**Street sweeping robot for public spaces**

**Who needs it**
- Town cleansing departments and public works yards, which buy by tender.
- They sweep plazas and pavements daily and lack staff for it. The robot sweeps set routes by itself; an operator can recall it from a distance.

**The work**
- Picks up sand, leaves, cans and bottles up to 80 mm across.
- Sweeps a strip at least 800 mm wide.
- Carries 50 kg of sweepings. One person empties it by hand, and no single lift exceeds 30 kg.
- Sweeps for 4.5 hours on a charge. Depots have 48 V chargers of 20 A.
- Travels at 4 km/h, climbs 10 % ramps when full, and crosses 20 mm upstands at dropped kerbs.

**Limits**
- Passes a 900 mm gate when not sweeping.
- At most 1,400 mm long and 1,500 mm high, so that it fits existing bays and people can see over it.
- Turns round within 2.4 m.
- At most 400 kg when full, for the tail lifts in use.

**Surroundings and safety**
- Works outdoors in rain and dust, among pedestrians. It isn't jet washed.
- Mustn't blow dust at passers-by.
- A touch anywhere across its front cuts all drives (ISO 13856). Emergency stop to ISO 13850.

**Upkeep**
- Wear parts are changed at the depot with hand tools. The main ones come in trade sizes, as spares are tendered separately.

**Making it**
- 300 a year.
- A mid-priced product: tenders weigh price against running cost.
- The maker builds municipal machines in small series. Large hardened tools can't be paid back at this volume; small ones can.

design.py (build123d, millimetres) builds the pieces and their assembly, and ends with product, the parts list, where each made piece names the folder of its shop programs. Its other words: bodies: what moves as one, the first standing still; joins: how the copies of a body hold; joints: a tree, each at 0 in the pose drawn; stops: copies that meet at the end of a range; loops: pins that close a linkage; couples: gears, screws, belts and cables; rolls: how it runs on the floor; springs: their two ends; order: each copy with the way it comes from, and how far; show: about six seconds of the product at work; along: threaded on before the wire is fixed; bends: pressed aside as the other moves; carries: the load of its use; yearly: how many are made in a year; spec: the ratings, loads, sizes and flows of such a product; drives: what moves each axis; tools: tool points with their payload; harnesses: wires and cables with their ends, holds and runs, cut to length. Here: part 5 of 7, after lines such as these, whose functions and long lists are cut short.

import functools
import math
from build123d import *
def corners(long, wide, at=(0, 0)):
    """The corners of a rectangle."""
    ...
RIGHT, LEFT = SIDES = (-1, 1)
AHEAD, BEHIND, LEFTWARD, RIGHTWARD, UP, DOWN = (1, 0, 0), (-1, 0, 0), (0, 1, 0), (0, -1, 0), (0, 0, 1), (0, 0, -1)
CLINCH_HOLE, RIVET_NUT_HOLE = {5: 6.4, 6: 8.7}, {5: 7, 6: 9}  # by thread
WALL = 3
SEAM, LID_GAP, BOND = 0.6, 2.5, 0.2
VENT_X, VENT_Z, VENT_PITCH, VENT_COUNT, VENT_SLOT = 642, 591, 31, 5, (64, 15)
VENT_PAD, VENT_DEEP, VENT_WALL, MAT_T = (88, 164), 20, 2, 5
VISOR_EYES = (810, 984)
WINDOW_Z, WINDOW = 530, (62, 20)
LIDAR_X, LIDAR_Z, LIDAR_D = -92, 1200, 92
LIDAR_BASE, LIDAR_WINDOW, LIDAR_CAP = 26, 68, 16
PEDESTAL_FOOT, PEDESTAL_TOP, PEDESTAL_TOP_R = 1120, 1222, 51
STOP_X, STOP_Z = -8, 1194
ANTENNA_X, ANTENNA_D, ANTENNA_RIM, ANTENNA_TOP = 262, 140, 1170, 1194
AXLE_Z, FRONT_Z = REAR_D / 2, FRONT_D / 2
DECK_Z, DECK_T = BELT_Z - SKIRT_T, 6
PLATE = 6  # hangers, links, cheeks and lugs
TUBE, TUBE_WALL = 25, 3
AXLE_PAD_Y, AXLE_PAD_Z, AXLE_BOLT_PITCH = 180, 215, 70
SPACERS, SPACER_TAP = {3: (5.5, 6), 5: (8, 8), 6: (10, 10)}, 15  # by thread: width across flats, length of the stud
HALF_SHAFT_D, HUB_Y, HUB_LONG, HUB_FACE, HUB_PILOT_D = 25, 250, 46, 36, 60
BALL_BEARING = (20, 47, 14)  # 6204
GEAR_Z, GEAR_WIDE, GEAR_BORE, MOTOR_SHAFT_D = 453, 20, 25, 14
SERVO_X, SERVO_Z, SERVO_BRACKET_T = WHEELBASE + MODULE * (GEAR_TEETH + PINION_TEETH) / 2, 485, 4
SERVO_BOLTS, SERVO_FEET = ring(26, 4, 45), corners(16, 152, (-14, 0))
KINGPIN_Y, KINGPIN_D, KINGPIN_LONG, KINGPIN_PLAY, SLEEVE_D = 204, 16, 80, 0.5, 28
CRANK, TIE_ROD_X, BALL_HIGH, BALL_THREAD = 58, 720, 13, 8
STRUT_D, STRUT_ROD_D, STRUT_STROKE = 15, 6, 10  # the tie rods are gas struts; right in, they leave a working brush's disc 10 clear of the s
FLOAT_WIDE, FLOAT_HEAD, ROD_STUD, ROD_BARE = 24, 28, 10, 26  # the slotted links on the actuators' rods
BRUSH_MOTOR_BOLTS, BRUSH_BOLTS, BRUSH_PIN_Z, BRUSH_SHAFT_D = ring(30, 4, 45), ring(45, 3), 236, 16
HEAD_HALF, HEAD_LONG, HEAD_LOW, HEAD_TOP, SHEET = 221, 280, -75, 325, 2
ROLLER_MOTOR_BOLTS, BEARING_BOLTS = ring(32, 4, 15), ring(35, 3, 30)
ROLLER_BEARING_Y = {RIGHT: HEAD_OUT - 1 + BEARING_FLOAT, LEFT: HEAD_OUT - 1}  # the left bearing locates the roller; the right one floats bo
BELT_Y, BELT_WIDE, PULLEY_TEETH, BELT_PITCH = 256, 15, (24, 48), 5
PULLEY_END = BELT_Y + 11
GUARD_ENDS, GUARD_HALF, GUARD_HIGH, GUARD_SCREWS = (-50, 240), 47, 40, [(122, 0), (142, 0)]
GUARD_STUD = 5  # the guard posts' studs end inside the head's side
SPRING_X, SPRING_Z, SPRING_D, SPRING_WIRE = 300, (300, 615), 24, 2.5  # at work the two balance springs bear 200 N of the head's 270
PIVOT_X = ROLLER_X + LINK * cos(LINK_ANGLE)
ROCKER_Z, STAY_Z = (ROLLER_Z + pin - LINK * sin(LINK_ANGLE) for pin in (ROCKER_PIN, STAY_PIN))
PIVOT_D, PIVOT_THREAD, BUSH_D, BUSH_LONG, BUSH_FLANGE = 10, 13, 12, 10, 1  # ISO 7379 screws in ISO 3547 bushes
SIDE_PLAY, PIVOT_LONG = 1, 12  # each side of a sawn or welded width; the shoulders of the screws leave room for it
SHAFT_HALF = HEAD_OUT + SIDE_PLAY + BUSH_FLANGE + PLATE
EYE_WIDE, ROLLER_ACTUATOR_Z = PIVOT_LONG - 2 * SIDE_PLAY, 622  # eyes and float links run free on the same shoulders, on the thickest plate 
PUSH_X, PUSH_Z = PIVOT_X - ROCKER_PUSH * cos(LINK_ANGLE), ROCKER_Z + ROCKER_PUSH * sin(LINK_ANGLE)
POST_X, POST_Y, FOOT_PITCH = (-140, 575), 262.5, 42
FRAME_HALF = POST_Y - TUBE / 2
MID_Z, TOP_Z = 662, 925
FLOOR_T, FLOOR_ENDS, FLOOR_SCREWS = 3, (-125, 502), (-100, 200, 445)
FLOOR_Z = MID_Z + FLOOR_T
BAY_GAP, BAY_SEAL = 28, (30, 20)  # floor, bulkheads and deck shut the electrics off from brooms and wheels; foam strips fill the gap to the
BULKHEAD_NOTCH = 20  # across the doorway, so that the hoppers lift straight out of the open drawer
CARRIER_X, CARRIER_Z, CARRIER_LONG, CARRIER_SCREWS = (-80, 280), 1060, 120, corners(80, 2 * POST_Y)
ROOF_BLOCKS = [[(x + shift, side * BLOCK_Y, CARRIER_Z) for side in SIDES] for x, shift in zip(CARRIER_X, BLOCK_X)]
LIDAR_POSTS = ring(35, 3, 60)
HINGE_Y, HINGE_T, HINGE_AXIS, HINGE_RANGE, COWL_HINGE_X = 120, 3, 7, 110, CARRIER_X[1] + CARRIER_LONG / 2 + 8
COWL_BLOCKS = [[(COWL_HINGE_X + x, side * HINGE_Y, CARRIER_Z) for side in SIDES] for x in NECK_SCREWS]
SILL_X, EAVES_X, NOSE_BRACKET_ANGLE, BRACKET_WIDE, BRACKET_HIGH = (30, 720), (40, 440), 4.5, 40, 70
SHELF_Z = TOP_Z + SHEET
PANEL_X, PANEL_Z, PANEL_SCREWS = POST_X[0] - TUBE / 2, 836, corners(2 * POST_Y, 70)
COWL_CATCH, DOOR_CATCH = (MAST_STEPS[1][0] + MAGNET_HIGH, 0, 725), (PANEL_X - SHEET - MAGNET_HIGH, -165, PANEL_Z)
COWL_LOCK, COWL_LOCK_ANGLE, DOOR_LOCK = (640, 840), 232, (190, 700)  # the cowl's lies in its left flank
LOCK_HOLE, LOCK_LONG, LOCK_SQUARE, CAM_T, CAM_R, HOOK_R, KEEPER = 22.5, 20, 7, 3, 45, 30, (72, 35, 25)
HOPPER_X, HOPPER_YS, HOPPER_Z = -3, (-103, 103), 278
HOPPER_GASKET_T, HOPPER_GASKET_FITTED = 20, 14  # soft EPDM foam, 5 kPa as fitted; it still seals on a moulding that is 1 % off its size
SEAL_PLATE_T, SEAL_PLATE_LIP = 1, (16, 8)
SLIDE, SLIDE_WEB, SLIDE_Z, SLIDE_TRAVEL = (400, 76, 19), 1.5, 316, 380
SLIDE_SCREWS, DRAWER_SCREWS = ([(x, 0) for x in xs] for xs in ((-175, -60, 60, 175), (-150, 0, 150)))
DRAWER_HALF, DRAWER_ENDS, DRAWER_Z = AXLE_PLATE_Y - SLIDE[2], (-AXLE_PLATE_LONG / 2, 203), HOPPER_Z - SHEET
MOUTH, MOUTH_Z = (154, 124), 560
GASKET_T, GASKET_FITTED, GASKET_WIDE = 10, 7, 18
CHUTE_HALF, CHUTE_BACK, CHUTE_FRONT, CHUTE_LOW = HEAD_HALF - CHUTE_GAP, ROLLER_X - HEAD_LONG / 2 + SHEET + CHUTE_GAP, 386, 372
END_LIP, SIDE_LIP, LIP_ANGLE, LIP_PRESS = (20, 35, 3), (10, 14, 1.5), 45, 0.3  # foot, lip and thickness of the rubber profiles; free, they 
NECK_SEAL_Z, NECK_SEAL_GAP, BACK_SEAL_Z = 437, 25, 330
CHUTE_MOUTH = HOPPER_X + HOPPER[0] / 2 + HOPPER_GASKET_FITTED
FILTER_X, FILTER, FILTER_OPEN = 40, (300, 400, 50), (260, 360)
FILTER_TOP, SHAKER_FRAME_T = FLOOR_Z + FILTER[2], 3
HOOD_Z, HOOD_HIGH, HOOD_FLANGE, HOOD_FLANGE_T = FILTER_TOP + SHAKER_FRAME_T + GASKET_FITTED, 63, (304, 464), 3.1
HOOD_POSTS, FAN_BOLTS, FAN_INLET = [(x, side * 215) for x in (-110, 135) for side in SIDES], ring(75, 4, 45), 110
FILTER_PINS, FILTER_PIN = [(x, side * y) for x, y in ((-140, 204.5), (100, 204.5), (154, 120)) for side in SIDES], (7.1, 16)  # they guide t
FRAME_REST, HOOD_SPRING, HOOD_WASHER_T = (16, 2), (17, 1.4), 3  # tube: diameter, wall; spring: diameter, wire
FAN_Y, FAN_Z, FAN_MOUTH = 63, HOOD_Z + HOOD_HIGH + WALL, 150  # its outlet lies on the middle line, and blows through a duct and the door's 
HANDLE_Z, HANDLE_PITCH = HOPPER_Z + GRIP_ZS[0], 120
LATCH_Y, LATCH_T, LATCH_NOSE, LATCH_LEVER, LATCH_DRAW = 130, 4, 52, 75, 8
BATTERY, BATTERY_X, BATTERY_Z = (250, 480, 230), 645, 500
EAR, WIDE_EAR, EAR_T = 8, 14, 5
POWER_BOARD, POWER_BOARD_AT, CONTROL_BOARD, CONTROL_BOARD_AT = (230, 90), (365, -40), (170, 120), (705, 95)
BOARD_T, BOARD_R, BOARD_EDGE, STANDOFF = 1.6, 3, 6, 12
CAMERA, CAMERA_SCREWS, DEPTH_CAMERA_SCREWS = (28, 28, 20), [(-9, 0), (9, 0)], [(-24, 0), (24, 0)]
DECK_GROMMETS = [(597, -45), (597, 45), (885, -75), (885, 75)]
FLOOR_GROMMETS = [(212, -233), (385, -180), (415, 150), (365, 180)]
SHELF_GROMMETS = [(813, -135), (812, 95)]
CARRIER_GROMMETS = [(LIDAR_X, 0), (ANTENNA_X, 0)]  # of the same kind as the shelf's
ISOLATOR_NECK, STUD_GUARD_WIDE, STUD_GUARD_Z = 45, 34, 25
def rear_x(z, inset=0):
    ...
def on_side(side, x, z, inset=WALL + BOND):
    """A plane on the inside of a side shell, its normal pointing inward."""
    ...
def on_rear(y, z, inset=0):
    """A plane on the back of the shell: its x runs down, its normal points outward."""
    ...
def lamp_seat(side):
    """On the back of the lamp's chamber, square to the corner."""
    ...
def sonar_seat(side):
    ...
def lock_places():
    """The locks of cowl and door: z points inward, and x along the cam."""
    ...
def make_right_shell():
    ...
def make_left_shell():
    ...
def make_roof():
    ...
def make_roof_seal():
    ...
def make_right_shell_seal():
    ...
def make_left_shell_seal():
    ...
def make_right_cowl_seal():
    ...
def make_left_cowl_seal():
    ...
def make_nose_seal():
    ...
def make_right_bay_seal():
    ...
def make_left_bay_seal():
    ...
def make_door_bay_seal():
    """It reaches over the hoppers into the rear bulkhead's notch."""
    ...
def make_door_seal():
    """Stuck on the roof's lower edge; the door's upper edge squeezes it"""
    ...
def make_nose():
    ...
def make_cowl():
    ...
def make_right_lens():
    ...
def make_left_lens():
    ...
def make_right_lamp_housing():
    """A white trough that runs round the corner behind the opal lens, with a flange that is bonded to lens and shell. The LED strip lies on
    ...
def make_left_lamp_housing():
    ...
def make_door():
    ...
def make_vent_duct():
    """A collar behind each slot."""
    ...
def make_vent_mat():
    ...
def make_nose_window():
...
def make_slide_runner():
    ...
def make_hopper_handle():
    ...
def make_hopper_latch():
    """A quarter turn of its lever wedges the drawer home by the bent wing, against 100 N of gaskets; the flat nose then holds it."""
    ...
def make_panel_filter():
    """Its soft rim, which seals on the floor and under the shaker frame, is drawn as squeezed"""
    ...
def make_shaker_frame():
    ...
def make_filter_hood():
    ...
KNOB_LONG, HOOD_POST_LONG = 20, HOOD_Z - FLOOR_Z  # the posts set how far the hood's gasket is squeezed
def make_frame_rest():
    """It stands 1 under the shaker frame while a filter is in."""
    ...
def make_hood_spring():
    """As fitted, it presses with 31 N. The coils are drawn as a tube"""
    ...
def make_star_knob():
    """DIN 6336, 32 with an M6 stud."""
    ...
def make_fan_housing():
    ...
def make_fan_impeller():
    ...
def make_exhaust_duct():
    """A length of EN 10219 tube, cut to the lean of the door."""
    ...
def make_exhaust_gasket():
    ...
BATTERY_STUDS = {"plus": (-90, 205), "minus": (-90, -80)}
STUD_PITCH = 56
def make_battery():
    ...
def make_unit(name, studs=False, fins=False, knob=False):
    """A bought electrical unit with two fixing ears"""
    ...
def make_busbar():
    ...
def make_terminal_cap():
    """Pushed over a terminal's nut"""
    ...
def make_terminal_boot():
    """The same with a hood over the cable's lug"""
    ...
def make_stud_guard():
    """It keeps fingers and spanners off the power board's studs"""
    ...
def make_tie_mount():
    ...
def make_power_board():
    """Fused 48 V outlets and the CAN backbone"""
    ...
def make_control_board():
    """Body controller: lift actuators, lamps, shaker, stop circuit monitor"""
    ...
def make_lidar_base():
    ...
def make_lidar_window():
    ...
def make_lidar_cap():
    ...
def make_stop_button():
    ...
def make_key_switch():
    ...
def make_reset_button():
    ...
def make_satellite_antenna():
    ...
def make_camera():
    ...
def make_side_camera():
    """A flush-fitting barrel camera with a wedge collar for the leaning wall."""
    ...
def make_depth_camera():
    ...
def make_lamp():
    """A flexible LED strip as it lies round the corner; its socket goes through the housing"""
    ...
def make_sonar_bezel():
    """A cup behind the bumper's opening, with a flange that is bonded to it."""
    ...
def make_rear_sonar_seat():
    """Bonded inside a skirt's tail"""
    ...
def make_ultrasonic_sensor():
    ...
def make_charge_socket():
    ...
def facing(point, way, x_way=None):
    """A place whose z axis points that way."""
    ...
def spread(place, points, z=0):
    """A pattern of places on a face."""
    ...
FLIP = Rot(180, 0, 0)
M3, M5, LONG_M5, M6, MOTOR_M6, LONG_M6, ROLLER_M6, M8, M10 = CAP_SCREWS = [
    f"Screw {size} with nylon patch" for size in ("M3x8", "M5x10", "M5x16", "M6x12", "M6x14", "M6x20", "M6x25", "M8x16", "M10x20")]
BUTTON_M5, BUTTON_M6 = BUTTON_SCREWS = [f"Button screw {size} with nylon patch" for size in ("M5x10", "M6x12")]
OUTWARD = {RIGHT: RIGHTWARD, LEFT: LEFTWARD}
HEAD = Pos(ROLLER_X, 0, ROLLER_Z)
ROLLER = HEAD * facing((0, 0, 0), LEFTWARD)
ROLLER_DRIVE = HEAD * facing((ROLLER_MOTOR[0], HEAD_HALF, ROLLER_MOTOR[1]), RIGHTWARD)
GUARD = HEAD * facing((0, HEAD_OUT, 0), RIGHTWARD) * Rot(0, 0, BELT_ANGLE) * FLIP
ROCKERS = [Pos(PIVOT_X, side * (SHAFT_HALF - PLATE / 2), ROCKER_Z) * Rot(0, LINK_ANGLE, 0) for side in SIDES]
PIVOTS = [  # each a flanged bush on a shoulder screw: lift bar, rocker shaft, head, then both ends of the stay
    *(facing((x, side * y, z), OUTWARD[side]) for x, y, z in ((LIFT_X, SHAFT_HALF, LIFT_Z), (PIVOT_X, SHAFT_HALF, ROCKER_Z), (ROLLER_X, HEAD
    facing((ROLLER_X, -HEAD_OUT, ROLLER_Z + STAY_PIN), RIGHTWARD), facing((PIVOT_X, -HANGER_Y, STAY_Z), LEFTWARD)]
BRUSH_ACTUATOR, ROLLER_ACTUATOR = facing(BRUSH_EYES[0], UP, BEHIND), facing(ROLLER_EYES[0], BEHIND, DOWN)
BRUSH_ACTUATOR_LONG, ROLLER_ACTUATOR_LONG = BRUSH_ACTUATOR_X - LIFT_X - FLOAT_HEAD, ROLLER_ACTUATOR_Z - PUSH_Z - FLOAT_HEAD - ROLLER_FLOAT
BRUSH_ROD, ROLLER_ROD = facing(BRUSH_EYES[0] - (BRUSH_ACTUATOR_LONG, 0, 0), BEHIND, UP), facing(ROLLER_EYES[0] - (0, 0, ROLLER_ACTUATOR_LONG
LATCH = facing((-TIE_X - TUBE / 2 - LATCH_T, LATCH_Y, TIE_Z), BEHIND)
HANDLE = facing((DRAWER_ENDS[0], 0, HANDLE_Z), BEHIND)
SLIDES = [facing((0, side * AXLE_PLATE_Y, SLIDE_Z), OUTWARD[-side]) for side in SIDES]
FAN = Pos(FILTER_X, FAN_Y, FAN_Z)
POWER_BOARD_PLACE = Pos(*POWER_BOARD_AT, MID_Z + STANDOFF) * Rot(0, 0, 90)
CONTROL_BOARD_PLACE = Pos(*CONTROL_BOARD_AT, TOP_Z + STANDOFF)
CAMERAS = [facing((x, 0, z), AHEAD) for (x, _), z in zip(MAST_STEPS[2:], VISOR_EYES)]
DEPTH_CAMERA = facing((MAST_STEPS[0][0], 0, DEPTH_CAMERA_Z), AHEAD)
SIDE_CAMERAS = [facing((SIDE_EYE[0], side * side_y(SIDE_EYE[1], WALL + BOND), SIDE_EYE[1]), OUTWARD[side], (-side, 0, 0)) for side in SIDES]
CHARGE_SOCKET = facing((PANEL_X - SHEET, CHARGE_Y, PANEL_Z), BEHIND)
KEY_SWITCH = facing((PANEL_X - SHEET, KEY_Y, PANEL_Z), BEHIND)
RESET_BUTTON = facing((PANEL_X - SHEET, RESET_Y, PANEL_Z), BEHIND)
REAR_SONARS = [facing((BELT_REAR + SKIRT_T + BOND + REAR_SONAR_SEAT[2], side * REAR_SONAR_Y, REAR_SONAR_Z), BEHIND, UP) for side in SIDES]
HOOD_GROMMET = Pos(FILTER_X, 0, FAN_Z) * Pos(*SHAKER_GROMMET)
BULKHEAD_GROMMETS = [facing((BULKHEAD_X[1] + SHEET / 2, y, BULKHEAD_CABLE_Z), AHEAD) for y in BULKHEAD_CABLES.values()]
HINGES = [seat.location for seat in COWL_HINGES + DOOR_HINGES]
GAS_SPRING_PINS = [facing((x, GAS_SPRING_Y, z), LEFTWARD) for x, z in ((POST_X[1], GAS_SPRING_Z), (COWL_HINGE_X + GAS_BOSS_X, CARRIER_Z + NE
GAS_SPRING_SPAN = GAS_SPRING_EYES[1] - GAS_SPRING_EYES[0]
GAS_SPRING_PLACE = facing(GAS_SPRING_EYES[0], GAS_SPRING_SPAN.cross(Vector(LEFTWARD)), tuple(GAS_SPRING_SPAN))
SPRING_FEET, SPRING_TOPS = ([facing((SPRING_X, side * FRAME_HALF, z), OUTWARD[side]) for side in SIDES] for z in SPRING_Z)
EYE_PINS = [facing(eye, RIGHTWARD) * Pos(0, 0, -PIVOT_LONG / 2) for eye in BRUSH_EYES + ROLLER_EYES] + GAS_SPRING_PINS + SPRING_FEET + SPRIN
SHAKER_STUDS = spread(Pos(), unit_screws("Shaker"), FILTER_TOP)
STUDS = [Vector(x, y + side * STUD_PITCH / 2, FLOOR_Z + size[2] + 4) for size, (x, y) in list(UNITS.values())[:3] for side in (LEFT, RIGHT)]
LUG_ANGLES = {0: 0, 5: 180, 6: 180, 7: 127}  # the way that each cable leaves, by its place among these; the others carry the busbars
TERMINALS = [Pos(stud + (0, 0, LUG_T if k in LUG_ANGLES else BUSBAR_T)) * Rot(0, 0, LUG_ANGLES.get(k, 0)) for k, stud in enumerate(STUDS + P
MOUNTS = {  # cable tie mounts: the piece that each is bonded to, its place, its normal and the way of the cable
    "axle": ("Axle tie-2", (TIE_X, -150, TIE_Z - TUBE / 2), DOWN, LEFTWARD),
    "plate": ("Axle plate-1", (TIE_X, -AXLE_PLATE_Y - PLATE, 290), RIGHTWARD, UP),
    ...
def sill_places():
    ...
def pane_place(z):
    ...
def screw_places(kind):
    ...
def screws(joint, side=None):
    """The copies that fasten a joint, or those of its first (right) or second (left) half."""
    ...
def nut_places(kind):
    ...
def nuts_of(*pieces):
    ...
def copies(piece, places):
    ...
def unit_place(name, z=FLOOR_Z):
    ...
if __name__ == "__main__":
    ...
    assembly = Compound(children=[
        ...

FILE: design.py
        ROLLER * Pos(0, 0, BELT_Y) * make_pulley(PULLEY_TEETH[1], BALL_BEARING[0]),  # Roller pulley-1
        *copies(make_washer(8.4, 26, 3), [ROLLER * FLIP * Pos(0, 0, ROLLER_BEARING_Y[RIGHT] + BALL_BEARING[2]), ROLLER * Pos(0, 0, PULLEY_END)]),  # Roller washer
        ROLLER_DRIVE * make_roller_motor(),  # Roller motor-1
        ROLLER_DRIVE * make_roller_motor_shaft(),  # Roller motor shaft-1
        ROLLER_DRIVE * Pos(0, 0, HEAD_HALF - BELT_Y) * make_pulley(PULLEY_TEETH[0], MOTOR_SHAFT_D),  # Motor pulley-1
        HEAD * facing((0, BELT_Y, 0), RIGHTWARD) * Rot(0, 0, BELT_ANGLE) * make_belt(),  # Toothed belt-1
        *copies(make_spacer(6, GUARD_HIGH, GUARD_STUD), spread(GUARD, GUARD_SCREWS)),  # Guard post
        GUARD * Pos(0, 0, GUARD_HIGH) * make_belt_guard(),  # Belt guard-1
        facing((PIVOT_X, 0, ROCKER_Z), LEFTWARD) * make_rocker_shaft(),  # Rocker shaft-1
        *copies(make_rocker(), ROCKERS),  # Rocker
        facing((PUSH_X, -SHAFT_HALF, PUSH_Z), RIGHTWARD) * make_rocker_boss(),  # Rocker boss-1
        Pos(0, 0, STAY_Z - ROCKER_Z) * ROCKERS[0] * make_stay(),  # Stay-1
        *copies(make_bush(PIVOT_D, BUSH_LONG), [pivot * Pos(0, 0, SIDE_PLAY) for pivot in PIVOTS]),  # Pivot bush
        *copies(make_shoulder_screw(PIVOT_D, PIVOT_LONG, 8, PIVOT_THREAD), PIVOTS),  # Pivot screw
        ROLLER_ACTUATOR * make_actuator_case(ROLLER_ACTUATOR_LONG),  # Roller actuator-1
        ROLLER_ROD * make_actuator_rod(ROLLER_ACTUATOR_LONG),  # Roller actuator rod-1
        ROLLER_ROD * make_roller_float_link(),  # Roller float link-1
        *copies(make_washer(PIVOT_D + 0.06, BUSH_D, EYE_WIDE), [pin * Pos(0, 0, SIDE_PLAY) for pin in EYE_PINS[1:4:2]]),  # Float bush
        *copies(make_spring_lug(), [facing(pin.position, OUTWARD[-side], UP) for side, pin in zip(SIDES, SPRING_TOPS)]),  # Spring lug
        *copies(make_spring_boss(), [pin * FLIP for pin in SPRING_FEET]),  # Spring boss
        *copies(make_balance_spring(), [Pos(SPRING_X, side * SPRING_Y, SPRING_Z[0]) for side in SIDES]),  # Balance spring
        *copies(make_shoulder_screw(PIVOT_D, PIVOT_LONG, 8, PIVOT_THREAD), EYE_PINS),  # Eye screw
        *copies(make_nut(8, 13, 6.8), [pin * FLIP * Pos(0, 0, PLATE) for pin in PIVOTS[4:] + EYE_PINS[:3] + GAS_SPRING_PINS[:1] + SPRING_TOPS]),  # Jam nut

        Pos() * make_chute_back(),  # Chute back-1
        Pos() * make_chute_hood(),  # Chute hood-1
        *copies(make_chute_side(), [Pos(0, side * (CHUTE_HALF - SHEET / 2), 0) for side in SIDES]),  # Chute side
        Pos(CHUTE_FRONT, 0, NECK_SEAL_Z) * make_neck_seal(),  # Neck seal-1
        Pos(CHUTE_BACK, 0, BACK_SEAL_Z) * Rot(0, 0, 180) * make_chute_back_seal(),  # Chute back seal-1
        Pos() * make_right_chute_seal(),  # Right chute seal-1
        Pos() * make_left_chute_seal(),  # Left chute seal-1
        facing((CHUTE_MOUTH, 0, MOUTH_Z), BEHIND, UP) * make_mouth_gasket(),  # Mouth gasket-1
        Pos(FILTER_X, 0, MID_Z - HOPPER_GASKET_FITTED + SEAL_PLATE_T) * make_hopper_gasket(),  # Hopper gasket-1
        Pos(FILTER_X, 0, MID_Z - HOPPER_GASKET_FITTED) * make_hopper_seal_plate(),  # Hopper seal plate-1
        Pos(FILTER_X, 0, HOOD_Z - GASKET_T) * make_filter_gasket(),  # Filter gasket-1
        *copies(make_slide_rail(), SLIDES),  # Slide rail
        *copies(make_slide_runner(), SLIDES),  # Slide runner
        Pos(0, 0, DRAWER_Z) * make_hopper_drawer(),  # Hopper drawer-1
        *copies(make_hopper(), [Pos(HOPPER_X, y, HOPPER_Z) for y in HOPPER_YS]),  # Hopper
        HANDLE * make_hopper_handle(),  # Hopper handle-1
        Pos(LATCH.position) * make_hopper_latch(),  # Hopper latch-1
        LATCH * make_washer(6.4, 12, 0.5),  # Latch wave washer-1
        LATCH * FLIP * Pos(0, 0, LATCH_T + TUBE) * make_nut(6, 10, 5.2, 1.8),  # Latch nut-1
        Pos(FILTER_X, 0, FLOOR_Z) * make_panel_filter(),  # Panel filter-1
        Pos(FILTER_X, 0, FILTER_TOP) * make_shaker_frame(),  # Shaker frame-1
        unit_place("Shaker", FILTER_TOP + SHAKER_FRAME_T) * make_unit("Shaker"),  # Shaker-1
        *copies(make_clinch_stud(), SHAKER_STUDS),  # Shaker stud
        *copies(make_nut(5, 8, 4.7, 1.5), [stud * Pos(0, 0, SHAKER_FRAME_T + EAR_T) for stud in SHAKER_STUDS]),  # Shaker nut
        Pos(FILTER_X, 0, HOOD_Z) * make_filter_hood(),  # Filter hood-1
        *copies(make_spacer(6, HOOD_POST_LONG), spread(Pos(FILTER_X, 0), HOOD_POSTS, FLOOR_Z)),  # Hood post
        *copies(make_hood_spring(), spread(Pos(FILTER_X, 0), HOOD_POSTS[:2], FLOOR_Z)),  # Hood spring
        *copies(make_frame_rest(), spread(Pos(FILTER_X, 0), HOOD_POSTS[2:], FLOOR_Z)),  # Frame rest
        *copies(make_washer(5, *FILTER_PIN), spread(Pos(FILTER_X, 0), FILTER_PINS, MID_Z)),  # Filter pin
        *copies(make_washer(6.4, 17, HOOD_WASHER_T), spread(Pos(FILTER_X, 0), HOOD_POSTS, HOOD_Z + HOOD_FLANGE_T)),  # Hood washer
        *copies(make_star_knob(), spread(Pos(FILTER_X, 0), HOOD_POSTS[:2], HOOD_Z + HOOD_FLANGE_T + HOOD_WASHER_T)),  # Star knob
        FAN * make_fan_housing(),  # Fan housing-1
        FAN * make_fan_impeller(),  # Fan impeller-1
        Pos() * make_exhaust_duct(),  # Exhaust duct-1
        *copies(make_exhaust_gasket(), [facing((FILTER_X - FAN_MOUTH, 0, PANEL_Z), BEHIND), on_rear(0, PANEL_Z, WALL).location * FLIP * Rot(0, 0, 90)]),  # Exhaust gasket

        Pos(BATTERY_X, 0, BATTERY_Z) * make_battery(),  # Battery-1
        unit_place("Main fuse") * make_unit("Main fuse", studs=True),  # Main fuse-1
        unit_place("Isolator") * make_unit("Isolator", studs=True, knob=True),  # Isolator-1
        unit_place("Contactor") * make_unit("Contactor", studs=True),  # Contactor-1
        unit_place("Safety relay") * make_unit("Safety relay"),  # Safety relay-1
        unit_place("Converter") * make_unit("Converter", fins=True),  # Converter-1
        unit_place("Traction controller") * make_unit("Traction controller", fins=True),  # Traction controller-1
        unit_place("Roller controller") * make_unit("Roller controller", fins=True),  # Roller controller-1
        unit_place("Computer", SHELF_Z) * make_unit("Computer"),  # Computer-1
        *copies(make_busbar(), [Pos((STUDS[k] + STUDS[k + 1]) / 2) for k in (1, 3)]),  # Busbar
        *copies(make_nut(8, 13, 6.8, 2.4), TERMINALS),  # Terminal nut
        *copies(make_terminal_boot(), [TERMINALS[k] for k in LUG_ANGLES]),  # Terminal boot
        *copies(make_terminal_cap(), TERMINALS[1:5]),  # Terminal cap
        *copies(make_tie_mount(), [facing(*place) for _, *place in MOUNTS.values()]),  # Tie mount
        POWER_BOARD_PLACE * make_power_board(),  # Power board-1
        *copies(make_spacer(3, STUD_GUARD_Z), spread(POWER_BOARD_PLACE, board_holes(POWER_BOARD)[::2], BOARD_T)),  # Stud guard post
        POWER_BOARD_PLACE * Pos(0, 0, BOARD_T + STUD_GUARD_Z) * make_stud_guard(),  # Stud guard-1
        CONTROL_BOARD_PLACE * make_control_board(),  # Control board-1
        *copies(make_washer(3, 4.2, STANDOFF), spread(Pos(), POWER_STANDOFFS, MID_Z) + spread(Pos(), CONTROL_STANDOFFS, TOP_Z)),  # Standoff
        *copies(make_grommet(DECK_T), spread(Pos(), DECK_GROMMETS, DECK_Z)),  # Deck grommet
        *copies(make_grommet(FLOOR_T), spread(Pos(), FLOOR_GROMMETS, FLOOR_Z)),  # Floor grommet
        HOOD_GROMMET * make_grommet(WALL, 5),  # Hood grommet-1
        *copies(make_grommet(SHEET, 6.5), BULKHEAD_GROMMETS),  # Bulkhead grommet
        *copies(make_grommet(SHEET), spread(Pos(), SHELF_GROMMETS, SHELF_Z) + spread(Pos(), CARRIER_GROMMETS, CARRIER_Z)),  # Shelf grommet
        CHARGE_SOCKET * make_charge_socket(),  # Charge socket-1
        Pos(LIDAR_X, 0, LIDAR_Z) * make_lidar_base(),  # Lidar base-1
        Pos(LIDAR_X, 0, LIDAR_Z + LIDAR_BASE) * make_lidar_window(),  # Lidar window-1
        Pos(LIDAR_X, 0, LIDAR_Z + LIDAR_BASE + LIDAR_WINDOW) * make_lidar_cap(),  # Lidar cap-1
        Pos(STOP_X, 0, STOP_Z) * make_stop_button(),  # Emergency stop button-1
        KEY_SWITCH * make_key_switch(),  # Key switch-1
        RESET_BUTTON * make_reset_button(),  # Reset button-1
        *copies(make_nut(22, 27, 6), [Pos(STOP_X, 0, STOP_Z - WALL) * FLIP, *(place * FLIP * Pos(0, 0, SHEET) for place in (KEY_SWITCH, RESET_BUTTON))]),  # Panel nut
        Pos(ANTENNA_X, 0, ANTENNA_RIM) * make_satellite_antenna(),  # Satellite antenna-1
        *copies(make_camera(), CAMERAS),  # Front camera
        *copies(make_side_camera(), SIDE_CAMERAS),  # Side camera
        DEPTH_CAMERA * make_depth_camera(),  # Depth camera-1
        *copies(make_sonar_bezel(), [sonar_seat(side).location for side in SIDES]),  # Sonar bezel
        *copies(make_rear_sonar_seat(), REAR_SONARS),  # Rear sonar seat
        *copies(make_ultrasonic_sensor(), [sonar_seat(side).location for side in SIDES] + REAR_SONARS),  # Ultrasonic sensor
        *copies(make_lamp(), [lamp_seat(side).location for side in SIDES]),  # Lamp

        Pos() * make_right_shell(),  # Right shell-1
        Pos() * make_left_shell(),  # Left shell-1
        Pos() * make_roof(),  # Roof-1
        Pos() * make_roof_seal(),  # Roof seal-1
        Pos() * make_right_shell_seal(),  # Right shell seal-1
        Pos() * make_left_shell_seal(),  # Left shell seal-1
        Pos() * make_door_seal(),  # Door seal-1
        Pos() * make_right_cowl_seal(),  # Right cowl seal-1
        Pos() * make_left_cowl_seal(),  # Left cowl seal-1
        Pos() * make_nose_seal(),  # Nose seal-1
        Pos() * make_right_bay_seal(),  # Right bay seal-1
        Pos() * make_left_bay_seal(),  # Left bay seal-1
        Pos() * make_door_bay_seal(),  # Door bay seal-1
        Pos() * make_nose(),  # Nose-1
        Pos() * make_cowl(),  # Cowl-1
        Pos() * make_door(),  # Door-1
        Pos() * make_right_lens(),  # Right lens-1
        Pos() * make_left_lens(),  # Left lens-1
        Pos() * make_right_lamp_housing(),  # Right lamp housing-1
        Pos() * make_left_lamp_housing(),  # Left lamp housing-1
        Pos() * make_pedestal(),  # Pedestal-1
        Pos(LIDAR_X, 0, PEDESTAL_TOP) * make_lidar_seal(),  # Lidar seal-1
        Pos() * make_antenna_cover(),  # Antenna cover-1
        *copies(make_vent_duct(), [on_side(side, VENT_X, VENT_Z).location for side in SIDES]),  # Vent duct
        *copies(make_vent_mat(), [on_side(side, VENT_X, VENT_Z).offset(VENT_DEEP).location for side in SIDES]),  # Vent mat
        pane_place(WINDOW_Z) * make_nose_window(),  # Nose window-1
        *copies(make_visor_window(), [pane_place(z) for z in VISOR_EYES]),  # Visor window
        *copies(make_sill_bracket(), sill_places()),  # Sill bracket
        *copies(make_eaves_bracket(), [Pos(x, side * POST_Y, TOP_Z) * Rot(0, 0, side * 90) for side in SIDES for x in EAVES_X]),  # Eaves bracket
        *copies(make_rear_roof_block(), [standoff(foot, UP)[0] for foot in ROOF_BLOCKS[0]]),  # Rear roof block
        *copies(make_front_roof_block(), [standoff(foot, UP)[0] for foot in ROOF_BLOCKS[1]]),  # Front roof block
        standoff(COWL_CATCH, AHEAD)[0] * make_cowl_catch_block(),  # Cowl catch block-1
        standoff(DOOR_CATCH, BEHIND)[0] * make_door_catch_block(),  # Door catch block-1
        *copies(make_pot_magnet(), [facing(COWL_CATCH, BEHIND), facing(DOOR_CATCH, AHEAD)]),  # Catch magnet
        *copies(make_lock_body(), lock_places()),  # Lock body
        *copies(make_lock_plug(), lock_places()),  # Lock plug
        *copies(make_nut(22, 27, 5), [lock * Pos(0, 0, WALL) for lock in lock_places()]),  # Lock nut
        *copies(make_lock_cam(), [lock * Pos(0, 0, LOCK_LONG) * Rot(0, 0, 90) for lock in lock_places()]),  # Lock cam
        facing(cowl_lock_pin().position, RIGHTWARD, BEHIND) * make_cowl_lock_lug(),  # Cowl lock lug-1
        cowl_lock_pin() * make_shoulder_screw(PIVOT_D, PIVOT_LONG, 8, PIVOT_THREAD),  # Cowl lock pin-1
        facing((rear_x(DOOR_LOCK[1], LOCK_LONG) - 0.5, FRAME_HALF, DOOR_LOCK[1]), DOWN) * make_door_keeper(),  # Door keeper-1
        *copies(make_hinge_arm(), HINGES[:2]),  # Hinge arm
        facing(GAS_SPRING_PINS[0].position, RIGHTWARD, UP) * make_gas_spring_lug(),  # Gas spring lug-1
        GAS_SPRING_PINS[1] * FLIP * make_gas_spring_boss(),  # Gas spring boss-1
        GAS_SPRING_PLACE * make_gas_spring_rod(),  # Gas spring rod-1
        GAS_SPRING_PLACE * make_gas_spring(round(GAS_SPRING_SPAN.length, 2)),  # Gas spring-1
        *copies(make_rear_cowl_block(), [standoff(foot, UP)[0] for foot in COWL_BLOCKS[0]]),  # Rear cowl block
        *copies(make_front_cowl_block(), [standoff(foot, UP)[0] for foot in COWL_BLOCKS[1]]),  # Front cowl block
        *copies(make_hinge_leaf(-1), HINGES),  # Hinge fixed leaf
        *copies(make_hinge_leaf(1), HINGES),  # Hinge moving leaf
        *copies(make_door_rib(), [seat * Pos(0, 0, -WALL - BOND) * FLIP for seat in HINGES[2:]]),  # Door rib

        *copies(make_clinch_nut(5), nut_places("Clinch nut M5")),  # Clinch nut M5
        *copies(make_clinch_nut(6), nut_places("Clinch nut M6")),  # Clinch nut M6
        *copies(make_rivet_nut(5), nut_places("Rivet nut M5")),  # Rivet nut M5
        *copies(make_rivet_nut(6), nut_places("Rivet nut M6")),  # Rivet nut M6

        *copies(make_cap_screw(3, 8), screw_places(M3)),  # Screw M3x8 with nylon patch
        *copies(make_cap_screw(5, 10), screw_places(M5)),  # Screw M5x10 with nylon patch
        *copies(make_cap_screw(5, 16), screw_places(LONG_M5)),  # Screw M5x16 with nylon patch
        *copies(make_cap_screw(6, 12), screw_places(M6)),  # Screw M6x12 with nylon patch
        *copies(make_cap_screw(6, 14), screw_places(MOTOR_M6)),  # Screw M6x14 with nylon patch
        *copies(make_cap_screw(6, 20), screw_places(LONG_M6)),  # Screw M6x20 with nylon patch
        *copies(make_cap_screw(6, 25), screw_places(ROLLER_M6)),  # Screw M6x25 with nylon patch
        *copies(make_cap_screw(6, 40), screw_places("Screw M6x40")),  # Screw M6x40
        *copies(make_cap_screw(8, 16), screw_places(M8)),  # Screw M8x16 with nylon patch
        *copies(make_cap_screw(10, 20), screw_places(M10)),  # Screw M10x20 with nylon patch
        *copies(make_button_screw(5, 10), screw_places(BUTTON_M5)),  # Button screw M5x10 with nylon patch
        *copies(make_button_screw(6, 12), screw_places(BUTTON_M6)),  # Button screw M6x12 with nylon patch
        *copies(make_tapping_screw(13), screw_places("Tapping screw")),  # Tapping screw
        *copies(make_tapping_screw(16), screw_places("Long tapping screw")),  # Long tapping screw
    ])


# ---------------------------------------------------------------- Bill of materials

STEEL, BLACK, ZINC, WHITE = "mild steel S235", "#1e1e1e paint", "zinc steel", "#f2f1ef paint"
MADE = [
    (STEEL, BLACK, """Side rail, Cross member, Deck, Axle plate, Axle tie, Hopper drawer, Hanger, Tie rod lug, Brush actuator lug, Steering stop, Right skirt, Left skirt, Apron, Apron lug,
        Post foot, Post, Right middle rail, Left middle rail, Top rail, Top cross tube, Roller actuator lug, Gas spring lug, Gas spring boss, Spring lug, Spring boss,
        Door keeper, Cowl lock lug, Front bulkhead, Rear bulkhead, Camera mast, Battery tray, Wheel disc, Rear rim, Cover post,
        Fork crown, Fork cheek, Lift bar, Lift lever, Arm stop, Arm sleeve, Right brush arm, Left brush arm, Arm tab, Head side, Head front, Head back, Rocker shaft, Rocker, Rocker boss, Stay,
        Chute back, Chute hood, Chute side, Long clamp strip, Short clamp strip, Belt guard, Hopper latch"""),
    (STEEL, "#3a3a3a paint", "Brush cradle"),
    (STEEL, ZINC, """Equipment floor, Lidar carrier, Hinge carrier, Electronics shelf, Service panel, Servo bracket, Gear guard, Cradle shim, Shaker frame, Sill bracket, Eaves bracket, Axle spacer,
        Brush float link, Roller float link, Exhaust duct, Lock cam, Pulley spacer, Frame rest"""),
    ("stainless steel 304", "stainless steel", "Hopper seal plate"),
    ("structural steel S355", BLACK, "Steering spindle, Bumper, Hinge arm"),
    ("steel C45", ZINC, "Rear hub, Front axle, Roller shaft"),
    ("steel C45", "blackened steel", "Steering gear, Steering pinion"),
    ("aluminium 6061-T6", "black anodised aluminium", "Steering housing, Front rim, Brush hub, Bearing housing"),
    ("aluminium 5052-H32", "#383836 paint", "Wheel cover"),
    ("ABS", WHITE, "Right shell, Left shell, Roof, Nose, Door, Pedestal, Antenna cover"),
    ("ABS", "#3a3a3a paint", "Cowl"),
    ("ABS", "black plastic", "Filter hood, Sonar bezel, Rear sonar seat, Rear roof block, Front roof block, Rear cowl block, Front cowl block, Cowl catch block, Door catch block, Door rib"),
    ("acrylic", "#10e0e0 plastic", "Right lens, Left lens"),
    ("acrylic", "#202428 plastic", "Nose window, Visor window"),
    ("ABS", "white plastic", "Right lamp housing, Left lamp housing"),
    ("ABS", "light grey plastic", "Vent duct"),
    ("HDPE", "black plastic", "Hopper"),
    ("rubber EPDM", "black rubber", "Front flap, Rear flap, Side flap"),
    ("foam", "black foam", "Mouth gasket, Filter gasket, Exhaust gasket, Vent mat"),
    ("rubber EPDM", "#f2f1ef rubber", "Lidar seal"),
    ("PC V0", "clear", "Stud guard"),
    ("copper", "#c0281e paint", "Busbar"),
    ("FR4", "green", "Power board, Control board")]


def bought(name, finish, material, grams, threads=()):
    return {"bought": name, "finish": finish, "material": material, "grams": grams, "threads": list(threads)}


def thread(d, start, end, points=((0, 0),), male=False, pitch=None):
    """Threads along a bought piece's z axis."""
    pitch = pitch or {3: 0.5, 5: 0.8, 6: 1, 8: 1.25, 10: 1.5, 12: 1.75, 16: 2}[d]
    return [{"male": male, "d": d, "pitch": pitch, "from": [x, y, start], "to": [x, y, end]} for x, y in points]


def bought_spacer(d, long, grams, stud=None):
    stud = stud or SPACERS[d][1]
    return bought(f"hexagon spacer M{d} x {long}, male and female, stud {stud} long", ZINC, "steel", grams, thread(d, 0, -stud, male=True) + thread(d, long, long - SPACER_TAP))


STUD_THREADS = thread(8, 44, 58, [(0, side * STUD_PITCH / 2) for side in SIDES], male=True)
ROD_THREAD = thread(6, 0, ROD_STUD, male=True)
TRANSAXLE = "differential transaxle: brushless motor 48 V 800 W 3000 rpm, gearbox 43:1, incremental encoder, spring-applied brake 8 N m, 6205 bearings and lip seals"
STEERING_SERVO = "servo motor 48 V 200 W 3000 rpm with CAN drive, absolute encoder and planetary gearbox 50:1"
BRUSH_MOTOR = "brushless motor 48 V 90 W 3000 rpm with CAN drive, Hall encoder and planetary gearbox 30:1, sealed"
ROLLER_GEARMOTOR = "brushless motor 48 V 600 W 3000 rpm with Hall encoder and planetary gearbox 3:1, sealed"
SMALL_ACTUATOR = "linear actuator 24 V 20 W, 500 N, stroke 25, 15 mm/s, self-locking, with end switches, potentiometer and an M6 rod end with nylon patch"
LARGE_ACTUATOR = "linear actuator 24 V 45 W, 1000 N, stroke 100, 15 mm/s, self-locking, with end switches, potentiometer and an M6 rod end with nylon patch"
BLOWER = "centrifugal fan 48 V 180 W 3000 rpm, brushless motor with CAN drive and Hall encoder"
LIDAR = "3D lidar, 16 lines, 360 degrees, Ethernet with power, 10 W"
BALL_LINK = f"gas spring 6/15, 150 N, stroke {STRUT_STROKE}, 120 between snap-on ball sockets when out, ball 10, studs M6 x 8 with nylon patch"
TELESCOPIC_SLIDE = "heavy-duty telescopic ball slide 19 x 76 x 400, travel 382, with end stops and a disconnect lever, 220 kg a pair, 160 kg in vehicles"
TORQUE_HINGE = f"torque hinge 60 x 50, 5 N m, with a stop at {HINGE_RANGE} degrees, stainless"
GAS_SPRING = "gas spring 8/18, 60 N, stroke 100, 310 between eyes of 10 when out"
CAM_LOCK = "quarter-turn cam lock M22 x 1.5 with key, sealed, both keyed alike"
TAPER = "taper roller bearing 30206, 30 x 62 x 17.25"
BOUGHT = {
    "Transaxle": bought(TRANSAXLE, "#2a2a2a paint", "aluminium", 26000, thread(10, AXLE_PAD_Z - AXLE_Z, AXLE_PAD_Z - AXLE_Z - 20, corners(AXLE_BOLT_PITCH, 2 * AXLE_PAD_Y))),
    "Half shaft": bought(TRANSAXLE, "steel", "steel", 670, thread(16, HUB_LONG - 1, HUB_LONG + 25, male=True)),
    "Rear tyre": bought("solid press-on tyre 370 x 84, block tread", "#333331 rubber", "rubber NR", 5800),
    "Front tyre": bought("solid press-on tyre 270 x 76, grooved tread", "#333331 rubber", "rubber NR", 3000),
    "Hub key": bought("parallel key DIN 6885 A 8x7x36", "steel", "steel", 15),
    "Gear key": bought("parallel key DIN 6885 A 8x7x36", "steel", "steel", 15),
    "Roller key": bought("parallel key DIN 6885 A 6x6x16", "steel", "steel", 4),
    "Motor key": bought("parallel key DIN 6885 A 5x5x16", "steel", "steel", 3),
    "Hub washer": {"bought": "ISO7089 M16"}, "Hub nut": {"bought": "ISO7040 M16"},
    "Spindle washer": {"bought": "ISO7089 M20"}, "Spindle locknut": bought("self-locking shaft nut M20 x 1.5 with nylon insert, 32 x 9.6", ZINC, "steel", 30, thread(20, 0, 9.6, pitch=1.5)),
    "Taper bearing cup": bought(TAPER, "steel", "bearing steel", 150), "Taper bearing cone": bought(TAPER, "steel", "bearing steel", 80),
    # The 6204s are bought with clearance C3, which their name leaves out
    "Bearing inner ring": {"bought": "BEARING 6204 2RS"}, "Bearing outer ring": {"bought": "BEARING 6204 2RS"},
    "Bearing circlip": bought("circlip DIN 472 47 x 1.75", "blackened steel", "spring steel", 7),
    "Spindle seal": bought("shaft seal DIN 3760 40x62x7", "black rubber", "rubber NBR", 22),
    "Steering stop pin": bought("spring pin ISO 8752 10 x 30", "blackened steel", "spring steel", 12),
    "Steering servo": bought(STEERING_SERVO, "#2a2a2a paint", "aluminium", 2500, thread(5, 0, 10, SERVO_BOLTS)),
    "Steering servo shaft": bought(STEERING_SERVO, "steel", "steel", 130, thread(5, GEAR_Z - SERVO_Z, GEAR_Z - SERVO_Z + 12)),
    "Motor shaft washer": bought("wide washer 5.3 x 20 x 1.5", ZINC, "steel", 3),
    "Roller washer": bought("thick washer 8.4 x 26 x 3", ZINC, "steel", 11),
    "Kingpin": bought(f"shoulder screw ISO 7379 {KINGPIN_D} x {KINGPIN_LONG}, M12, with nylon patch", "blackened steel", "alloy steel", 178, thread(12, 0, -18, male=True)),
    **{name: bought("shoulder screw ISO 7379 10 x 12, M8, with nylon patch", "blackened steel", "alloy steel", 22, thread(8, 0, -PIVOT_THREAD, male=True))
       for name in ("Pivot screw", "Eye screw", "Cowl lock pin")},
    "Kingpin bush": bought("flanged polymer plain bearing 16 x 18 x 17", "dark grey plastic", "acetal (POM)", 2),
    "Pivot bush": bought("flanged polymer plain bearing 10 x 12 x 10", "dark grey plastic", "acetal (POM)", 1),
    "Ball stud": bought(BALL_LINK, ZINC, "steel", 9, thread(6, -BALL_HIGH, -BALL_HIGH - BALL_THREAD, male=True)),
    "Tie rod": bought(BALL_LINK, BLACK, "steel", 55), "Tie rod piston": bought(BALL_LINK, "chrome", "steel", 28),
    "Float bush": bought("polymer plain bearing 10 x 12 x 10", "dark grey plastic", "acetal (POM)", 0.5),
    "Balance spring": bought("extension spring 2.5 x 24 x 270 with two eyes, 0.45 N/mm, initial tension 20 N", ZINC, "spring steel", 235),
    "Slide rail": bought(TELESCOPIC_SLIDE, ZINC, "steel", 1000), "Slide runner": bought(TELESCOPIC_SLIDE, ZINC, "steel", 1000, thread(5, SLIDE[2], 5, DRAWER_SCREWS)),
    "Brush motor": bought(BRUSH_MOTOR, "#2a2a2a paint", "aluminium", 2100, thread(5, 0, 10, BRUSH_MOTOR_BOLTS)),
    "Brush motor shaft": bought(BRUSH_MOTOR, "steel", "steel", 130),
    "Brush pin": bought("spring pin ISO 8752 6 x 36", "blackened steel", "spring steel", 5),
    "Side brush": bought("side broom 350, polypropylene bristles on a disc of 200", "#141414 plastic", "PP", 1200),
    "Roller brush half": bought("half shell of a split roller broom 250 x 432, polypropylene bristles", "#141414 plastic", "PP", 1500),
    "Brush actuator": bought(SMALL_ACTUATOR, "#2a2a2a paint", "aluminium", 750), "Brush actuator rod": bought(SMALL_ACTUATOR, "steel", "stainless steel", 150, ROD_THREAD),
    "Roller actuator": bought(LARGE_ACTUATOR, "#2a2a2a paint", "aluminium", 950), "Roller actuator rod": bought(LARGE_ACTUATOR, "steel", "stainless steel", 250, ROD_THREAD),
    "Roller motor": bought(ROLLER_GEARMOTOR, "#2a2a2a paint", "aluminium", 4800, thread(6, 0, 10, ROLLER_MOTOR_BOLTS)),
    "Roller motor shaft": bought(ROLLER_GEARMOTOR, "steel", "steel", 160, thread(5, HEAD_HALF + 1 - PULLEY_END, HEAD_HALF + 13 - PULLEY_END)),
    "Motor pulley": bought("toothed pulley HTD 5M, 24 teeth, 15 wide, bore 14", "aluminium", "aluminium", 55),
    "Roller pulley": bought("toothed pulley HTD 5M, 48 teeth, 15 wide, bore 20", "aluminium", "aluminium", 220),
    "Toothed belt": bought("toothed belt HTD 600-5M-15", "black rubber", "rubber CR", 35),
    "Hopper handle": bought("bow handle 120, M6", "black plastic", "PA6-GF30", 60, thread(6, 0, 12, [(k * HANDLE_PITCH / 2, 0) for k in SIDES])),
    "Latch wave washer": {"bought": "DIN137 M6"}, "Latch nut": {"bought": "ISO7040 M6"},
    "Panel filter": bought("pleated polyester panel filter 400 x 300 x 50 with a pull tab", "#e6dfc8 plastic", "polyester", 1300),
    "Shaker": bought("vibration motor 24 V 15 W, sealed, with suppression", "aluminium", "aluminium", 260),
    "Star knob": bought(f"star knob screw DIN 6336, M6 x {KNOB_LONG}", "black plastic", "PA6-GF30", 17, thread(6, 0, -KNOB_LONG, male=True)),
    "Hood washer": bought("thick washer DIN 7349 6.4 x 17 x 3", ZINC, "steel", 4.6), "Filter pin": {"bought": "STANDOFF M5x16"},
    "Hood spring": bought("compression spring 1.4 x 17 x 85 with ground ends, 0.9 N/mm", ZINC, "spring steel", 8),
    "Hood post": bought_spacer(6, HOOD_POST_LONG, 40), "Guard post": bought_spacer(6, GUARD_HIGH, 25, GUARD_STUD),
    "Lidar post": bought_spacer(5, LIDAR_Z - CARRIER_Z, 60), "Stud guard post": bought_spacer(3, STUD_GUARD_Z, 5),
    "Fan housing": bought(BLOWER, "dark grey paint", "aluminium", 2100, thread(5, 0, 8, FAN_BOLTS)), "Fan impeller": bought(BLOWER, "black plastic", "PA6-GF30", 400),
    "Battery": bought("LiFePO4 battery 48 V 100 Ah with BMS protection, thermistors, CAN, enable input, a 25 A fused charge port, a 10 A fused outlet, two grips and four feet",
                      "#27408b paint", "steel", 45000, thread(8, BATTERY[2] + 8, BATTERY[2] + 22, BATTERY_STUDS.values(), male=True)),
    "Main fuse": bought("fuse 50 A 58 V in a holder with M8 studs", "black plastic", "PA6-GF30", 130, STUD_THREADS),
    "Isolator": bought("two-pole battery isolator switch 48 V, 100 A and 15 A", "#c0281e plastic", "PA6-GF30", 220, STUD_THREADS),
    "Contactor": bought("DC contactor 48 V 100 A with precharge, mirror contact, suppressed coil 24 V 5 W", "black plastic", "PBT-GF30", 420, STUD_THREADS),
    "Safety relay": bought("safety relay 24 V 2 W with two-channel inputs for a stop button and a contact pad, monitored reset, feedback loop and two safety contacts 6 A", "#e8c400 plastic", "PC", 180),
    "Contact pad": bought("pressure-sensitive safety bumper pad ISO 13856-3, 120 x 12, cut to shape, four-wire, 24 V, sealed", "#1e1e1e rubber", "rubber EPDM", 900),
    "Converter": bought("DC-DC converter 48 V to 24 V 10 A", "aluminium", "aluminium", 450),
    "Traction controller": bought("brushless motor controller 48 V 25 A, 60 A peak, CAN, brake output", "aluminium", "aluminium", 750),
    "Roller controller": bought("brushless motor controller 48 V 15 A, 35 A peak, CAN", "aluminium", "aluminium", 700),
    "Computer": bought("fanless navigation computer 24 V 45 W with inertial unit, satellite receiver, 4G and Wi-Fi radio, CAN, powered Ethernet and a service port", "#50555a paint", "aluminium", 1400),
    "Standoff": {"bought": "STANDOFF M3x12"}, "Terminal nut": {"bought": "ISO7040 M8"}, "Jam nut": {"bought": "ISO4032 M8"},
    "Shaker stud": {"bought": "STUD M5x15"}, "Shaker nut": {"bought": "ISO7040 M5"}, **{f"Clinch nut M{d}": {"bought": f"CLINCH M{d}"} for d in CLINCH_HOLE},
    **{f"Rivet nut M{d}": bought(f"knurled rivet nut M{d} with thin head", ZINC, "steel", d - 3, thread(d, -grip - BULGE, -long)) | {"set": True} for d, (grip, long) in RIVET_NUTS.items()},
    "Tie mount": bought("bonded cable tie mount 19 x 19", "black plastic", "PA6", 1),
    "Deck grommet": bought("rubber membrane grommet 22 x 28 for 6 mm", "black rubber", "rubber EPDM", 4),
    "Floor grommet": bought("rubber membrane grommet 22 x 28 for 3 mm", "black rubber", "rubber EPDM", 4),
    "Hood grommet": bought("slit rubber grommet 5 x 28 for 3 mm", "black rubber", "rubber EPDM", 6),
    "Bulkhead grommet": bought("slit rubber grommet 6.5 x 28 for 2 mm", "black rubber", "rubber EPDM", 5),
    "Shelf grommet": bought("rubber grommet 22 x 28 for 2 mm", "black rubber", "rubber EPDM", 3),
    "Charge socket": bought("flanged charge socket 58 V 30 A", "black plastic", "PA6-GF30", 70),
    "Lidar base": bought(LIDAR, "aluminium", "aluminium", 350, thread(5, 0, 10, LIDAR_POSTS)),
    "Lidar window": bought(LIDAR, "#16244a plastic", "PC", 420), "Lidar cap": bought(LIDAR, "aluminium", "aluminium", 100),
    "Emergency stop button": bought("emergency stop button 22 mm, latching, two break contacts 24 V 2 A", "#c0281e plastic", "PA6", 45, thread(22, 0, -16, male=True, pitch=1)),
    "Key switch": bought("key switch 22 mm, one make contact 60 V 1 A", "chrome", "brass", 50, thread(22, 0, -16, male=True, pitch=1)),
    "Panel nut": bought("panel nut M22 x 1", "black plastic", "PA6", 3, thread(22, 0, 6, pitch=1)),
    "Reset button": bought("push button 22 mm, one make contact 24 V 2 A", "#2455b0 plastic", "PA6", 25, thread(22, 0, -16, male=True, pitch=1)),
    "Lock body": bought(CAM_LOCK, BLACK, "zinc", 45, thread(22, 0, LOCK_LONG - 2, male=True, pitch=1.5)),
    "Lock plug": bought(CAM_LOCK, "chrome", "zinc", 20, thread(5, LOCK_LONG + CAM_T - 0.3, LOCK_LONG + CAM_T - 12)),
    "Lock nut": bought("serrated nut M22 x 1.5 for a cam lock", ZINC, "steel", 10, thread(22, 0, 5, pitch=1.5)),
    "Terminal boot": bought("insulating terminal boot for an M8 stud with a cable lug", "#c0281e rubber", "rubber EPDM", 6),
    "Terminal cap": bought("insulating cap for an M8 nut", "#c0281e rubber", "rubber EPDM", 5),
    "Door seal": bought("self-adhesive rubber seal strip 5 x 3, cut to length", "black rubber", "rubber EPDM", 7),
    "Gas spring": bought(GAS_SPRING, BLACK, "steel", 130), "Gas spring rod": bought(GAS_SPRING, "chrome", "steel", 75),
    **{name: bought("self-adhesive rubber seal strip 24 x 3 with a bead, cut to length", "black rubber", "rubber EPDM", grams)
       for name, grams in (("Roof seal", 38), ("Right shell seal", 124), ("Left shell seal", 124))},
    **{name: bought("self-adhesive rubber seal strip 20 x 3 with a bead, cut to length", "black rubber", "rubber EPDM", grams)
       for name, grams in (("Nose seal", 22), ("Right cowl seal", 49), ("Left cowl seal", 49))},
    **{name: bought(f"self-adhesive soft EPDM foam seal strip {BAY_SEAL[1]} x {BAY_SEAL[0] + notch}, cut to length", "black foam", "foam", grams)
       for name, notch, grams in (("Door bay seal", BULKHEAD_NOTCH, 43), ("Right bay seal", 0, 60), ("Left bay seal", 0, 60))},
    "Hopper gasket": bought(f"soft EPDM foam seal strip {GASKET_WIDE} x {HOPPER_GASKET_T}, 5 kPa at 35 %, adhesive on both faces, cut to length", "black foam", "foam", 74),
    **{name: bought("self-adhesive rubber lip seal, foot {}, lip {} x {} at {} degrees, slip-coated, cut to length".format(*size, LIP_ANGLE), "black rubber", "rubber EPDM", grams)
       for name, size, grams in (("Neck seal", END_LIP, 84), ("Chute back seal", END_LIP, 84), ("Right chute seal", SIDE_LIP, 8), ("Left chute seal", SIDE_LIP, 8))},
    "Satellite antenna": bought("combined antenna: active GNSS patch, and 4G and Wi-Fi", "black plastic", "ABS", 80),
    "Front camera": bought("USB camera module 5 V 1 W", "black plastic", "aluminium", 35, thread(3, 0, 7, CAMERA_SCREWS)),
    "Side camera": bought("sealed flush USB camera 5 V 1 W", "black plastic", "ABS", 25),
    "Depth camera": bought("USB depth camera with ground range finder 5 V 4 W", "#8a8a8a paint", "aluminium", 190, thread(3, 0, 7, DEPTH_CAMERA_SCREWS)),
    "Ultrasonic sensor": bought("sealed ultrasonic range sensor 24 V 1 W, CAN", "#3a3a3a plastic", "PBT-GF30", 45),
    "Lamp": bought("sealed flexible LED strip lamp 24 V 3 W, 215 x 24, self-adhesive", "white plastic", "silicone", 35),
    "Catch magnet": bought("neodymium pot magnet 20 x 6, counterbored, 60 N", "nickel", "steel", 13),
    "Hinge fixed leaf": bought(TORQUE_HINGE, "stainless steel", "stainless steel", 48), "Hinge moving leaf": bought(TORQUE_HINGE, "stainless steel", "stainless steel", 46),
    "Tapping screw": {"bought": "TAPPING 4.2x13"}, "Long tapping screw": {"bought": "TAPPING 4.2x16"},
    # The nylon patch that locks a screw is not part of its ISO name
    **{name: {"bought": f"ISO4762 {name.split()[1]}"} for name in ("Screw M6x40", *CAP_SCREWS)},
    **{name: {"bought": f"ISO7380 {name.split()[2]}"} for name in BUTTON_SCREWS}}
PIECES = {name.strip(): {"folder": name.strip().lower().replace(" ", "_"), "material": material, "finish": finish} for material, finish, names in MADE for name in names.split(",")} | BOUGHT


# ---------------------------------------------------------------- Bodies, joins and joints

def each(piece, *numbers):
    return [f"{piece}-{n}" for n in numbers]


def one(names, n=1):
    """Copy n of each of these pieces."""
    return [f"{name.strip()}-{n}" for name in names.split(",")]


def joined(how, first, others):
    return [[other, first, how] for other in others]


HANDS = [(RIGHT, 1, "right"), (LEFT, 2, "left")]
COWL_FEET = each("Rear cowl block", 1, 2) + each("Front cowl block", 1, 2)
TERMINAL_COVERS = ["Terminal boot-1", *each("Terminal cap", 1, 2, 3, 4), *each("Terminal boot", 2, 3, 4)]
BODIES = {
    "chassis": ["Deck-1"],
    "fork": one("Steering spindle, Fork crown, Gear key, Steering gear, Steering stop pin, Spindle washer, Spindle locknut, Front axle")
    + [copy for n in (1, 2) for copy in one("Fork cheek, Axle spacer, Taper bearing cone, Bearing inner ring", n)] + screws("front axle"),
    "front wheel": one("Front rim, Front tyre") + each("Bearing outer ring", 1, 2),
    "pinion": one("Steering servo shaft, Steering pinion, Motor key, Motor shaft washer") + screws("pinion"),
    "lift bar": one("Lift bar, Lift lever") + each("Arm stop", 1, 2) + each("Kingpin", 1, 2) + each("Pivot screw", 1, 2) + ["Eye screw-2", "Jam nut-6"],
    "brush actuator": ["Brush actuator-1"], "brush actuator rod": one("Brush actuator rod, Brush float link"), "brush float bush": ["Float bush-1"],
    "rockers": one("Rocker shaft, Rocker boss") + each("Rocker", 1, 2) + each("Pivot screw", 3, 4) + each("Pivot bush", 5, 6) + ["Eye screw-4"],
    "stay": ["Stay-1"] + each("Pivot bush", 7, 8),
    "head": one("Head front, Head back, Front flap, Rear flap, Roller motor, Toothed belt, Belt guard, Bearing circlip") + each("Bearing outer ring", 3, 4) + each("Pivot screw", 5, 6, 7)
    + [copy for n in (1, 2) for copy in one("Head side, Side flap, Long clamp strip, Short clamp strip, Bearing housing, Guard post, Spring boss", n)] + each("Eye screw", 7, 8)
    + screws("bearing housings") + screws("roller motor") + screws("belt guard") + screws("side flaps") + screws("end flaps") + nuts_of("Head") + each("Jam nut", 1, 2, 3),
    "roller": one("Roller shaft, Roller key, Roller pulley, Pulley spacer") + each("Roller brush half", 1, 2) + each("Roller washer", 1, 2) + each("Bearing inner ring", 3, 4)
    + screws("roller halves") + screws("roller ends"),
    "motor pulley": one("Roller motor shaft, Motor pulley") + one("Motor key, Motor shaft washer", 2) + screws("motor pulley"),
    "roller actuator": ["Roller actuator-1"], "roller actuator rod": one("Roller actuator rod, Roller float link"), "roller float bush": ["Float bush-2"],
    "impeller": ["Fan impeller-1"],
    "drawer": one("Hopper drawer, Hopper handle") + each("Hopper", 1, 2) + each("Slide runner", 1, 2) + screws("drawer") + screws("handle"),
    "latch": ["Hopper latch-1"],
    "cowl": one("Cowl, Cowl catch block, Catch magnet") + COWL_FEET + [copy for n in (1, 2) for copy in one("Hinge arm, Visor window, Hinge moving leaf", n)]
    + screws("cowl") + screws("hinge arms") + screws("magnets", RIGHT) + nuts_of("Hinge arm") + ["Gas spring boss-1", "Eye screw-6"] + one("Lock body, Lock nut"),
    "cowl lock": one("Lock plug, Lock cam") + screws("lock cams")[:1], "door lock": one("Lock plug, Lock cam", 2) + screws("lock cams")[1:],
    "gas spring rod": ["Gas spring rod-1"], "gas spring": ["Gas spring-1"],
    "door": one("Door, Door catch block, Door bay seal") + one("Catch magnet, Exhaust gasket, Lock body, Lock nut", 2) + each("Hinge moving leaf", 3, 4) + each("Door rib", 1, 2)
    + screws("door") + screws("magnets", LEFT)}
